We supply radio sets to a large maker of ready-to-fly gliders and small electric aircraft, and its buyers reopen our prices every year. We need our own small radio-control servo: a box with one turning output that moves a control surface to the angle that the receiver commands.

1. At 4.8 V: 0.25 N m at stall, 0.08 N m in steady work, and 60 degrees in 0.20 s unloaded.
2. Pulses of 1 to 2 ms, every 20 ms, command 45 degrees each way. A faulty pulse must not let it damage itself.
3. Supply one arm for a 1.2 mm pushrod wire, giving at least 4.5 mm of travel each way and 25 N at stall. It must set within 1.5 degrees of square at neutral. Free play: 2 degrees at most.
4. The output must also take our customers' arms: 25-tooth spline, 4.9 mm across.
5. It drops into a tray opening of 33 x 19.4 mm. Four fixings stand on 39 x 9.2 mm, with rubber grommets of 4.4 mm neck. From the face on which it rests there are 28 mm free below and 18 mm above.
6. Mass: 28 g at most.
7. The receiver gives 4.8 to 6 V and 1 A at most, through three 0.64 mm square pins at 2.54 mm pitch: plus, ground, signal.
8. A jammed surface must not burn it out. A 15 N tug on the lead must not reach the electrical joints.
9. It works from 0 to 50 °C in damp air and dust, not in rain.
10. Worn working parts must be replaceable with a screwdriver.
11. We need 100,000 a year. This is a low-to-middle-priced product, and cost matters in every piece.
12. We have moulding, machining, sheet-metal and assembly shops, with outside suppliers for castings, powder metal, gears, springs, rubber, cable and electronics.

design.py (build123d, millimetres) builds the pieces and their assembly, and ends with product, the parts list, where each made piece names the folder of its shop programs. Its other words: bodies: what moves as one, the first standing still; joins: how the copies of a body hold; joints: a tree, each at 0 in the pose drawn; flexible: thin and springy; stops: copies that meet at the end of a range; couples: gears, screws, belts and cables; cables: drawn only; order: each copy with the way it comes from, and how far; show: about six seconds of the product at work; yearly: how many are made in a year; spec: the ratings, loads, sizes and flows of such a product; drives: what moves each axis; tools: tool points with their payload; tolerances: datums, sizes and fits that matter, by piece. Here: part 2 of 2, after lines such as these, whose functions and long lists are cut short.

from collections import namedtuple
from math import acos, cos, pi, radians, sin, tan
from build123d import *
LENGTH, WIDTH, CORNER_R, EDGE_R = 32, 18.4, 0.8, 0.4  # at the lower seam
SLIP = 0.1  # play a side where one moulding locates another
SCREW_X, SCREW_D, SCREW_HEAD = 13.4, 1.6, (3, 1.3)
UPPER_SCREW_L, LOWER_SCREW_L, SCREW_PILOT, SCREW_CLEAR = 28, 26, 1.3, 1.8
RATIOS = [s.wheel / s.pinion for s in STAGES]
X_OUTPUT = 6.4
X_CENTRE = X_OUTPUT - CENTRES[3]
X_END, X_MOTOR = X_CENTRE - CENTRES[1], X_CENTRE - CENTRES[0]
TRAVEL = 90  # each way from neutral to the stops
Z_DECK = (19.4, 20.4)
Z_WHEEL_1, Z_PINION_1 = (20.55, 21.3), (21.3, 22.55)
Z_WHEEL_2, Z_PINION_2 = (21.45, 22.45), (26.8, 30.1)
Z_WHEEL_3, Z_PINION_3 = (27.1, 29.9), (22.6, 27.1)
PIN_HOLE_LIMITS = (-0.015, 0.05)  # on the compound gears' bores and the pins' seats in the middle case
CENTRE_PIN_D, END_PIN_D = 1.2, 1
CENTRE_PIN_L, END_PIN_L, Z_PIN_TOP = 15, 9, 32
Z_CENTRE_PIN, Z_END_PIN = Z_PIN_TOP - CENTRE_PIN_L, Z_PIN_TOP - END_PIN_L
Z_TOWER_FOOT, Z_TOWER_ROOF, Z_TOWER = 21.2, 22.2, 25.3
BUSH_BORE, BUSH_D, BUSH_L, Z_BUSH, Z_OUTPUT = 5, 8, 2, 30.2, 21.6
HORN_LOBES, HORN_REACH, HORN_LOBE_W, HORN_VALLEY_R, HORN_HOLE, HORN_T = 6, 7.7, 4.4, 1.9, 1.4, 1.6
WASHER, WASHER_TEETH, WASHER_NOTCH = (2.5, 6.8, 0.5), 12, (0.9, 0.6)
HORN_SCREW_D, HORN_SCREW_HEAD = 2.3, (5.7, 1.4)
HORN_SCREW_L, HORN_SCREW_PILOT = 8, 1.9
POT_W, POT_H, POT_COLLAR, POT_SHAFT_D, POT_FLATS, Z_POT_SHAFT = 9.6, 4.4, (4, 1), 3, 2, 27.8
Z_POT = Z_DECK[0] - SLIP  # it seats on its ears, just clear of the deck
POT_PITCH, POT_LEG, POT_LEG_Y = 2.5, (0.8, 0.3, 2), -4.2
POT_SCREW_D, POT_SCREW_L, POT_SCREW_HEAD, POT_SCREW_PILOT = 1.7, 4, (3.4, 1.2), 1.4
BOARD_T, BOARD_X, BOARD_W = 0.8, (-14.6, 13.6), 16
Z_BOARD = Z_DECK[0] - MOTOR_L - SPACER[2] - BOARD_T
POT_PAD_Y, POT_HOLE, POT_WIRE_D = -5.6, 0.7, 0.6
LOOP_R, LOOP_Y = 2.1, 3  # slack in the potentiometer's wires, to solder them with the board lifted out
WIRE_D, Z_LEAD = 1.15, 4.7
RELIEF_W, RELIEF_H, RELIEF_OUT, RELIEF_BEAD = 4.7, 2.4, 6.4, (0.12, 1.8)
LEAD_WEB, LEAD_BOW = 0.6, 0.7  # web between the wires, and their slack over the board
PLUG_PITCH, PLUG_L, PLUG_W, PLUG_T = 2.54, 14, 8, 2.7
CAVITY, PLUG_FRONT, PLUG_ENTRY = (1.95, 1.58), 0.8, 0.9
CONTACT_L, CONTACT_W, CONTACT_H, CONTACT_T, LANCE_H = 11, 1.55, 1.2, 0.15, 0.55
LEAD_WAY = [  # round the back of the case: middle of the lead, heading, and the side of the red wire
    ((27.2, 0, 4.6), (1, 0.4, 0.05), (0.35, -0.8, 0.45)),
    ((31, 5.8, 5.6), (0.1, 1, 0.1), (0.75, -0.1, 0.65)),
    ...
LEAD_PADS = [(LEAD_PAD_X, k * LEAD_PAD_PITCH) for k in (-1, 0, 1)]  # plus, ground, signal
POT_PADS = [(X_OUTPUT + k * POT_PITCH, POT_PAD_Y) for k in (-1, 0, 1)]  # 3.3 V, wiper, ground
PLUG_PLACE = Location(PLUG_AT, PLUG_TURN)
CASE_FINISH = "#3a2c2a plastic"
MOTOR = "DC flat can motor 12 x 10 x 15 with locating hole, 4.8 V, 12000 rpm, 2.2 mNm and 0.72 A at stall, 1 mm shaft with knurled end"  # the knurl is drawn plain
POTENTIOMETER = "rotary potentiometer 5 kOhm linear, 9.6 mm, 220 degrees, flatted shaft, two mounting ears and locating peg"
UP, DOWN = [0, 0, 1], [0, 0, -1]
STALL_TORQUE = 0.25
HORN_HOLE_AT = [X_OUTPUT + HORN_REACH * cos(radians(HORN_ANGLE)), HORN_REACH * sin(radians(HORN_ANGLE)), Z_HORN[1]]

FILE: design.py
def tapping(name, d, length, pitch, finish):
    return {"bought": f"{name} thread-forming screw {d} x {length}, cross recess", "material": "steel", "finish": finish,
            "threads": [{"male": True, "d": d, "pitch": -pitch, "from": [0, 0, 0], "to": [0, 0, -length]}]}


def hardened_pin(d, length):
    return {"bought": f"steel pin {d} x {length}, hardened and ground, 60 HRC", "material": "bearing steel 100Cr6", "finish": "steel"}


def lead_wire(k, finish):
    """One wire of the flat lead: k = 1 plus, 0 ground, -1 signal. Its bare end, bent into the board's hole, is left out"""
    x, y = LEAD_PADS[1 - k]
    plug = Plane(PLUG_PLACE)
    way = [((x, y, Z_BOARD + BOARD_T + WIRE_D / 2), (1, 0, 0.8)), (((x + BOARD_X[1]) / 2, (y - k * WIRE_D) / 2, Z_LEAD + LEAD_BOW), (1, k * 0.3, -0.1)),
           ((BOARD_X[1] + 0.3, -k * WIRE_D, Z_LEAD), (1, 0, 0)), ((LENGTH / 2 + RELIEF_OUT, -k * WIRE_D, Z_LEAD), (1, 0, 0))]
    way += [(Vector(at) + Vector(across).normalized() * k * WIRE_D, heading) for at, heading, across in LEAD_WAY]
    way += [(plug.from_local_coords((x, k * PLUG_PITCH, 0)), -plug.x_dir) for x in (PLUG_L, PLUG_FRONT + SLIP + CONTACT_L)]
    return {"d": WIRE_D, "finish": finish, "through": [["case", list(at), list(Vector(heading).normalized())] for at, heading in way]}


def pot_wire(k, finish):
    x, y = POT_PADS[k]
    z0, z1 = Z_POT - POT_H - POT_LEG[2], Z_BOARD + BOARD_T
    way = [(POT_LEG_Y, z0, DOWN), (POT_LEG_Y + LOOP_R, z0 - LOOP_R, [0, 1, 0]), (LOOP_Y, z0 - LOOP_R, [0, 1, 0]), (LOOP_Y + LOOP_R, (z0 + z1) / 2, DOWN),
           (LOOP_Y, z1 + LOOP_R, [0, -1, 0]), (y + LOOP_R, z1 + LOOP_R, [0, -1, 0]), (y, z1, DOWN)]
    return {"d": POT_WIRE_D, "finish": finish, "through": [["case", [x, across, z], heading] for across, z, heading in way]}


def hinge(name, x, z):
    return {"name": name, "type": "hinge", "on": "case", "moves": name, "at": [x, 0, z], "axis": UP}


def pin_holes(*holes):
    """The sizes that a piece's pin holes are moulded to, each hole given by the x and z of a point on its axis."""
    return {"features": [{"at": [x, 0, z], "size": list(PIN_HOLE_LIMITS)} for x, z in holes]}


product = {
    "name": "Mini radio-control servo",
    "yearly": 100000,
    "pieces": {
        "Middle case": {"folder": "middle_case", "material": "PA6-GF30", "finish": CASE_FINISH},
        "Top cover": {"folder": "top_cover", "material": "PA6-GF30", "finish": CASE_FINISH},
        "Bottom cover": {"folder": "bottom_cover", "material": "PA6-GF30", "finish": CASE_FINISH},
        "Label": {"folder": "label", "material": "PET", "finish": "#22384f plastic"},
        "Pinion": {"folder": "pinion", "material": "brass C360", "finish": "brass"},
        "First gear": {"folder": "first_gear", "material": "PA6", "finish": "white plastic"},
        "Second gear": {"folder": "second_gear", "material": "acetal (POM)", "finish": "white plastic"},
        "Third gear": {"folder": "third_gear", "material": "PA6-GF30", "finish": "black plastic"},
        "Output gear": {"folder": "output_gear", "material": "PBT-GF30", "finish": "black plastic"},
        "Output bush": {"folder": "output_bush", "material": "sintered bronze", "finish": "bronze"},
        "Horn": {"folder": "horn", "material": "acetal (POM)", "finish": "#202c3c plastic"},
        "Strain relief": {"folder": "strain_relief", "material": "TPE", "finish": "black rubber"},
        "Plug housing": {"folder": "plug_housing", "material": "PA6", "finish": "black plastic"},
        "Control board": {"folder": "control_board", "material": "FR4", "finish": "green"},
        "Motor": {"bought": MOTOR, "material": "steel", "finish": "zinc steel", "grams": 5.5},
        "Motor rotor": {"bought": MOTOR, "material": "steel", "finish": "steel", "grams": 2.5},
        "Potentiometer": {"bought": POTENTIOMETER, "finish": "black plastic", "grams": 1.1},
        "Potentiometer shaft": {"bought": POTENTIOMETER, "finish": "black plastic", "grams": 0.3},
        "Centre pin": hardened_pin(CENTRE_PIN_D, CENTRE_PIN_L),
        "End pin": hardened_pin(END_PIN_D, END_PIN_L),
        "Upper case screw": tapping("pan head", SCREW_D, UPPER_SCREW_L, 0.6, "blackened steel"),
        "Lower case screw": tapping("pan head", SCREW_D, LOWER_SCREW_L, 0.6, "blackened steel"),
        "Horn screw": tapping("truss head", HORN_SCREW_D, HORN_SCREW_L, 0.9, "nickel steel"),
        "Potentiometer screw": tapping("pan head", POT_SCREW_D, POT_SCREW_L, 0.6, "zinc steel"),
        "Horn washer": {"bought": "toothed lock washer {} x {} x {}".format(*WASHER), "material": "steel", "finish": "blackened steel"},
        "Motor spacer": {"bought": "NYLON M3", "finish": "white plastic"},
        "Socket contact": {"bought": "crimp socket contact for 0.64 mm pins, 26 AWG, 3 A, tinned", "material": "phosphor bronze", "finish": "tin", "flexible": True},
    },
    "bodies": {
        "case": ["Middle case-1"],
        "output": ["Output gear-1", "Output bush-2", "Horn-1", "Horn washer-1", "Horn screw-1", "Potentiometer shaft-1"],
        "third gear": ["Third gear-1"],
        "second gear": ["Second gear-1"],
        "first gear": ["First gear-1"],
        "rotor": ["Motor rotor-1", "Pinion-1"],
    },
    "tolerances": {
        "Middle case": pin_holes((X_CENTRE, Z_DECK[0]), (X_END, (Z_END_PIN + Z_TOWER) / 2)),
        "First gear": pin_holes((0, Z_PINION_1[0] - Z_WHEEL_1[0])),
        "Second gear": pin_holes((0, Z_PINION_2[0] - Z_WHEEL_2[0])),
        "Third gear": pin_holes((0, Z_WHEEL_3[0] - Z_PINION_3[0])),
    },
    # The motor's flats and key take its torque, and the clamped board backs it up. Bushes and potentiometer shaft are gripped by ribs, the pins by flats.
    "joins": [
        ["Pinion-1", "Motor rotor-1", "press"],
        ["Motor-1", "Middle case-1", "glue"],
        ["Centre pin-1", "Middle case-1", "press"],
        ["End pin-1", "Middle case-1", "press"],
        ["Output bush-1", "Top cover-1", "press"],
        ["Output bush-2", "Output gear-1", "press"],
        ["Potentiometer shaft-1", "Output gear-1", "press"],
        ["Motor-1", "Control board-1", "solder"],
        ["Label-1", "Top cover-1", "glue"],
        *[[f"Socket contact-{k}", "Plug housing-1", "snap"] for k in (1, 2, 3)],
    ],
    "joints": [
        {**hinge("output", X_OUTPUT, Z_BUSH), "range": [-TRAVEL, TRAVEL]},
        hinge("third gear", X_CENTRE, Z_WHEEL_3[0]),
        hinge("second gear", X_END, Z_PINION_2[0]),
        hinge("first gear", X_CENTRE, Z_WHEEL_1[1]),
        hinge("rotor", X_MOTOR, Z_DECK[0]),
    ],
    "stops": [{"joint": "output", "at": side * TRAVEL, "between": ["Output gear-1", "Top cover-1"]} for side in (-1, 1)],
    "couples": [
        {"follows": "third gear", "drive": "output", "ratio": -RATIOS[3], "between": ["Third gear-1", "Output gear-1"]},
        {"follows": "second gear", "drive": "third gear", "ratio": -RATIOS[2], "between": ["Second gear-1", "Third gear-1"]},
        {"follows": "first gear", "drive": "second gear", "ratio": -RATIOS[1], "between": ["First gear-1", "Second gear-1"]},
        {"follows": "rotor", "drive": "first gear", "ratio": -RATIOS[0], "between": ["Pinion-1", "First gear-1"]},
    ],
    # 200:1 at 60% efficiency, less the drop in bridge and lead: 0.25 N m at stall.
    # The motor's free speed would give 360 degrees per second; 300 are counted on, and the rest is for run-up and gear drag.
    "drives": [{"joint": "output", "by": ["Motor-1", "Motor rotor-1"], "rated": 0.08, "peak": STALL_TORQUE, "speed": 300, "brake": False}],
    "tools": [{"on": "Horn-1", "at": HORN_HOLE_AT, "payload_kg": 1}],
    # The lead is anchored by the strain relief that is moulded onto it, whose flanges sit on both sides of the end wall.
    # Supply: 4.8 to 6 V from the receiver, 0.72 A at stall, through the plug (3 A) and the red and the middle wire (26 AWG) to J1.
    # Rail 3.3 V, 10 mA, from regulator U2: controller U1 and the potentiometer.
    # Command: pulses of 1 to 2 ms at 50 Hz on the third wire, through R1 to U1, for 45 degrees each way; longer and shorter ones reach 85.
    # Without pulses the bridge is off, and R8 holds an open signal wire low; there is no brake or stop button.
    # Motor: H-bridge Q1 to Q4 (4 A), its tags soldered into the board at M1. U1 keeps its current to that of a stall at 4.8 V,
    # and to 0.34 A (a third over the rated torque) for as long as it reckons the winding hot.
    # Potentiometer: three wires to RV1, the wiper to U1's converter.
    "cables": [
        lead_wire(1, "#d8321e plastic"), lead_wire(0, "black plastic"), lead_wire(-1, "black plastic"),
        pot_wire(0, "red plastic"), pot_wire(1, "blue plastic"), pot_wire(2, "brown plastic"),
    ],
    "order": [
        {"put": ["Middle case-1"]},
        {"put": ["Potentiometer-1", "Potentiometer shaft-1"], "from": DOWN, "travel": 30},
        {"put": ["Potentiometer screw-1", "Potentiometer screw-2"], "from": DOWN, "travel": 20},
        {"put": ["Centre pin-1", "End pin-1"], "from": UP, "travel": 10},  # an anvil backs the deck up, before the motor is in
        {"group": "motor", "steps": [{"put": ["Motor-1", "Motor rotor-1"]}, {"put": ["Pinion-1"], "from": UP, "travel": 5}]},
        {"put": ["@motor"], "from": DOWN, "travel": 25},
        {"put": ["First gear-1"], "from": UP, "travel": 14},
        {"put": ["Second gear-1"], "from": UP, "travel": 12},
        {"group": "output gear", "steps": [{"put": ["Output gear-1"]}, {"put": ["Output bush-2"], "from": DOWN, "travel": 5}]},
        {"put": ["@output gear"], "from": UP, "travel": 12},  # with the potentiometer on an anvil, before the board covers it
        {"put": ["Third gear-1"], "from": UP, "travel": 16},  # teeth and pins are greased; the grease is no piece
        {"group": "cover", "steps": [{"put": ["Top cover-1"]}, {"put": ["Output bush-1"], "from": DOWN, "travel": 12}]},
        {"put": ["@cover"], "from": UP, "travel": 18},
        {"put": ["Motor spacer-1"], "from": DOWN, "travel": 6},  # the case is turned over in a nest that holds the top cover on
        {"put": ["Control board-1"], "from": DOWN, "travel": 6},
        {"put": ["Strain relief-1"], "from": DOWN, "travel": 8},  # it comes on the lead, which is soldered to the board beforehand
        {"put": ["Bottom cover-1"], "from": DOWN, "travel": 6},
        {"put": ["Lower case screw-1", "Lower case screw-2"], "from": DOWN, "travel": 30},
        {"put": ["Upper case screw-1", "Upper case screw-2"], "from": UP, "travel": 38},
        {"put": ["Label-1"], "from": UP, "travel": 6},
        {"put": ["Horn-1"], "from": UP, "travel": 6},
        {"put": ["Horn washer-1"], "from": UP, "travel": 3},
        {"put": ["Horn screw-1"], "from": UP, "travel": 12},
        {"put": ["Plug housing-1"], "from": UP, "travel": 45},  # it is held in a jig while the crimped contacts are pushed in
        {"put": ["Socket contact-1", "Socket contact-2", "Socket contact-3"], "from": list(Plane(PLUG_PLACE).x_dir), "travel": 14},
    ],
    "show": [
        {"move": {"output": 45}, "seconds": 0.8},
        {"move": {"output": -45}, "seconds": 1.2},
        {"move": {"output": 85}, "seconds": 1.4},
        {"move": {"output": -85}, "seconds": 1.8},
        {"move": {"output": 0}, "seconds": 1},
    ],
    "spec": {
        "grams": 25, "volts": 4.8, "watts": 3.5,
        "loads": [{"joint": "output", "newton_metres": STALL_TORQUE},
                  {"on": "Horn-1", "newtons": round(1000 * STALL_TORQUE / HORN_REACH), "way": [0, 1, 0], "at": HORN_HOLE_AT}],
    },
}
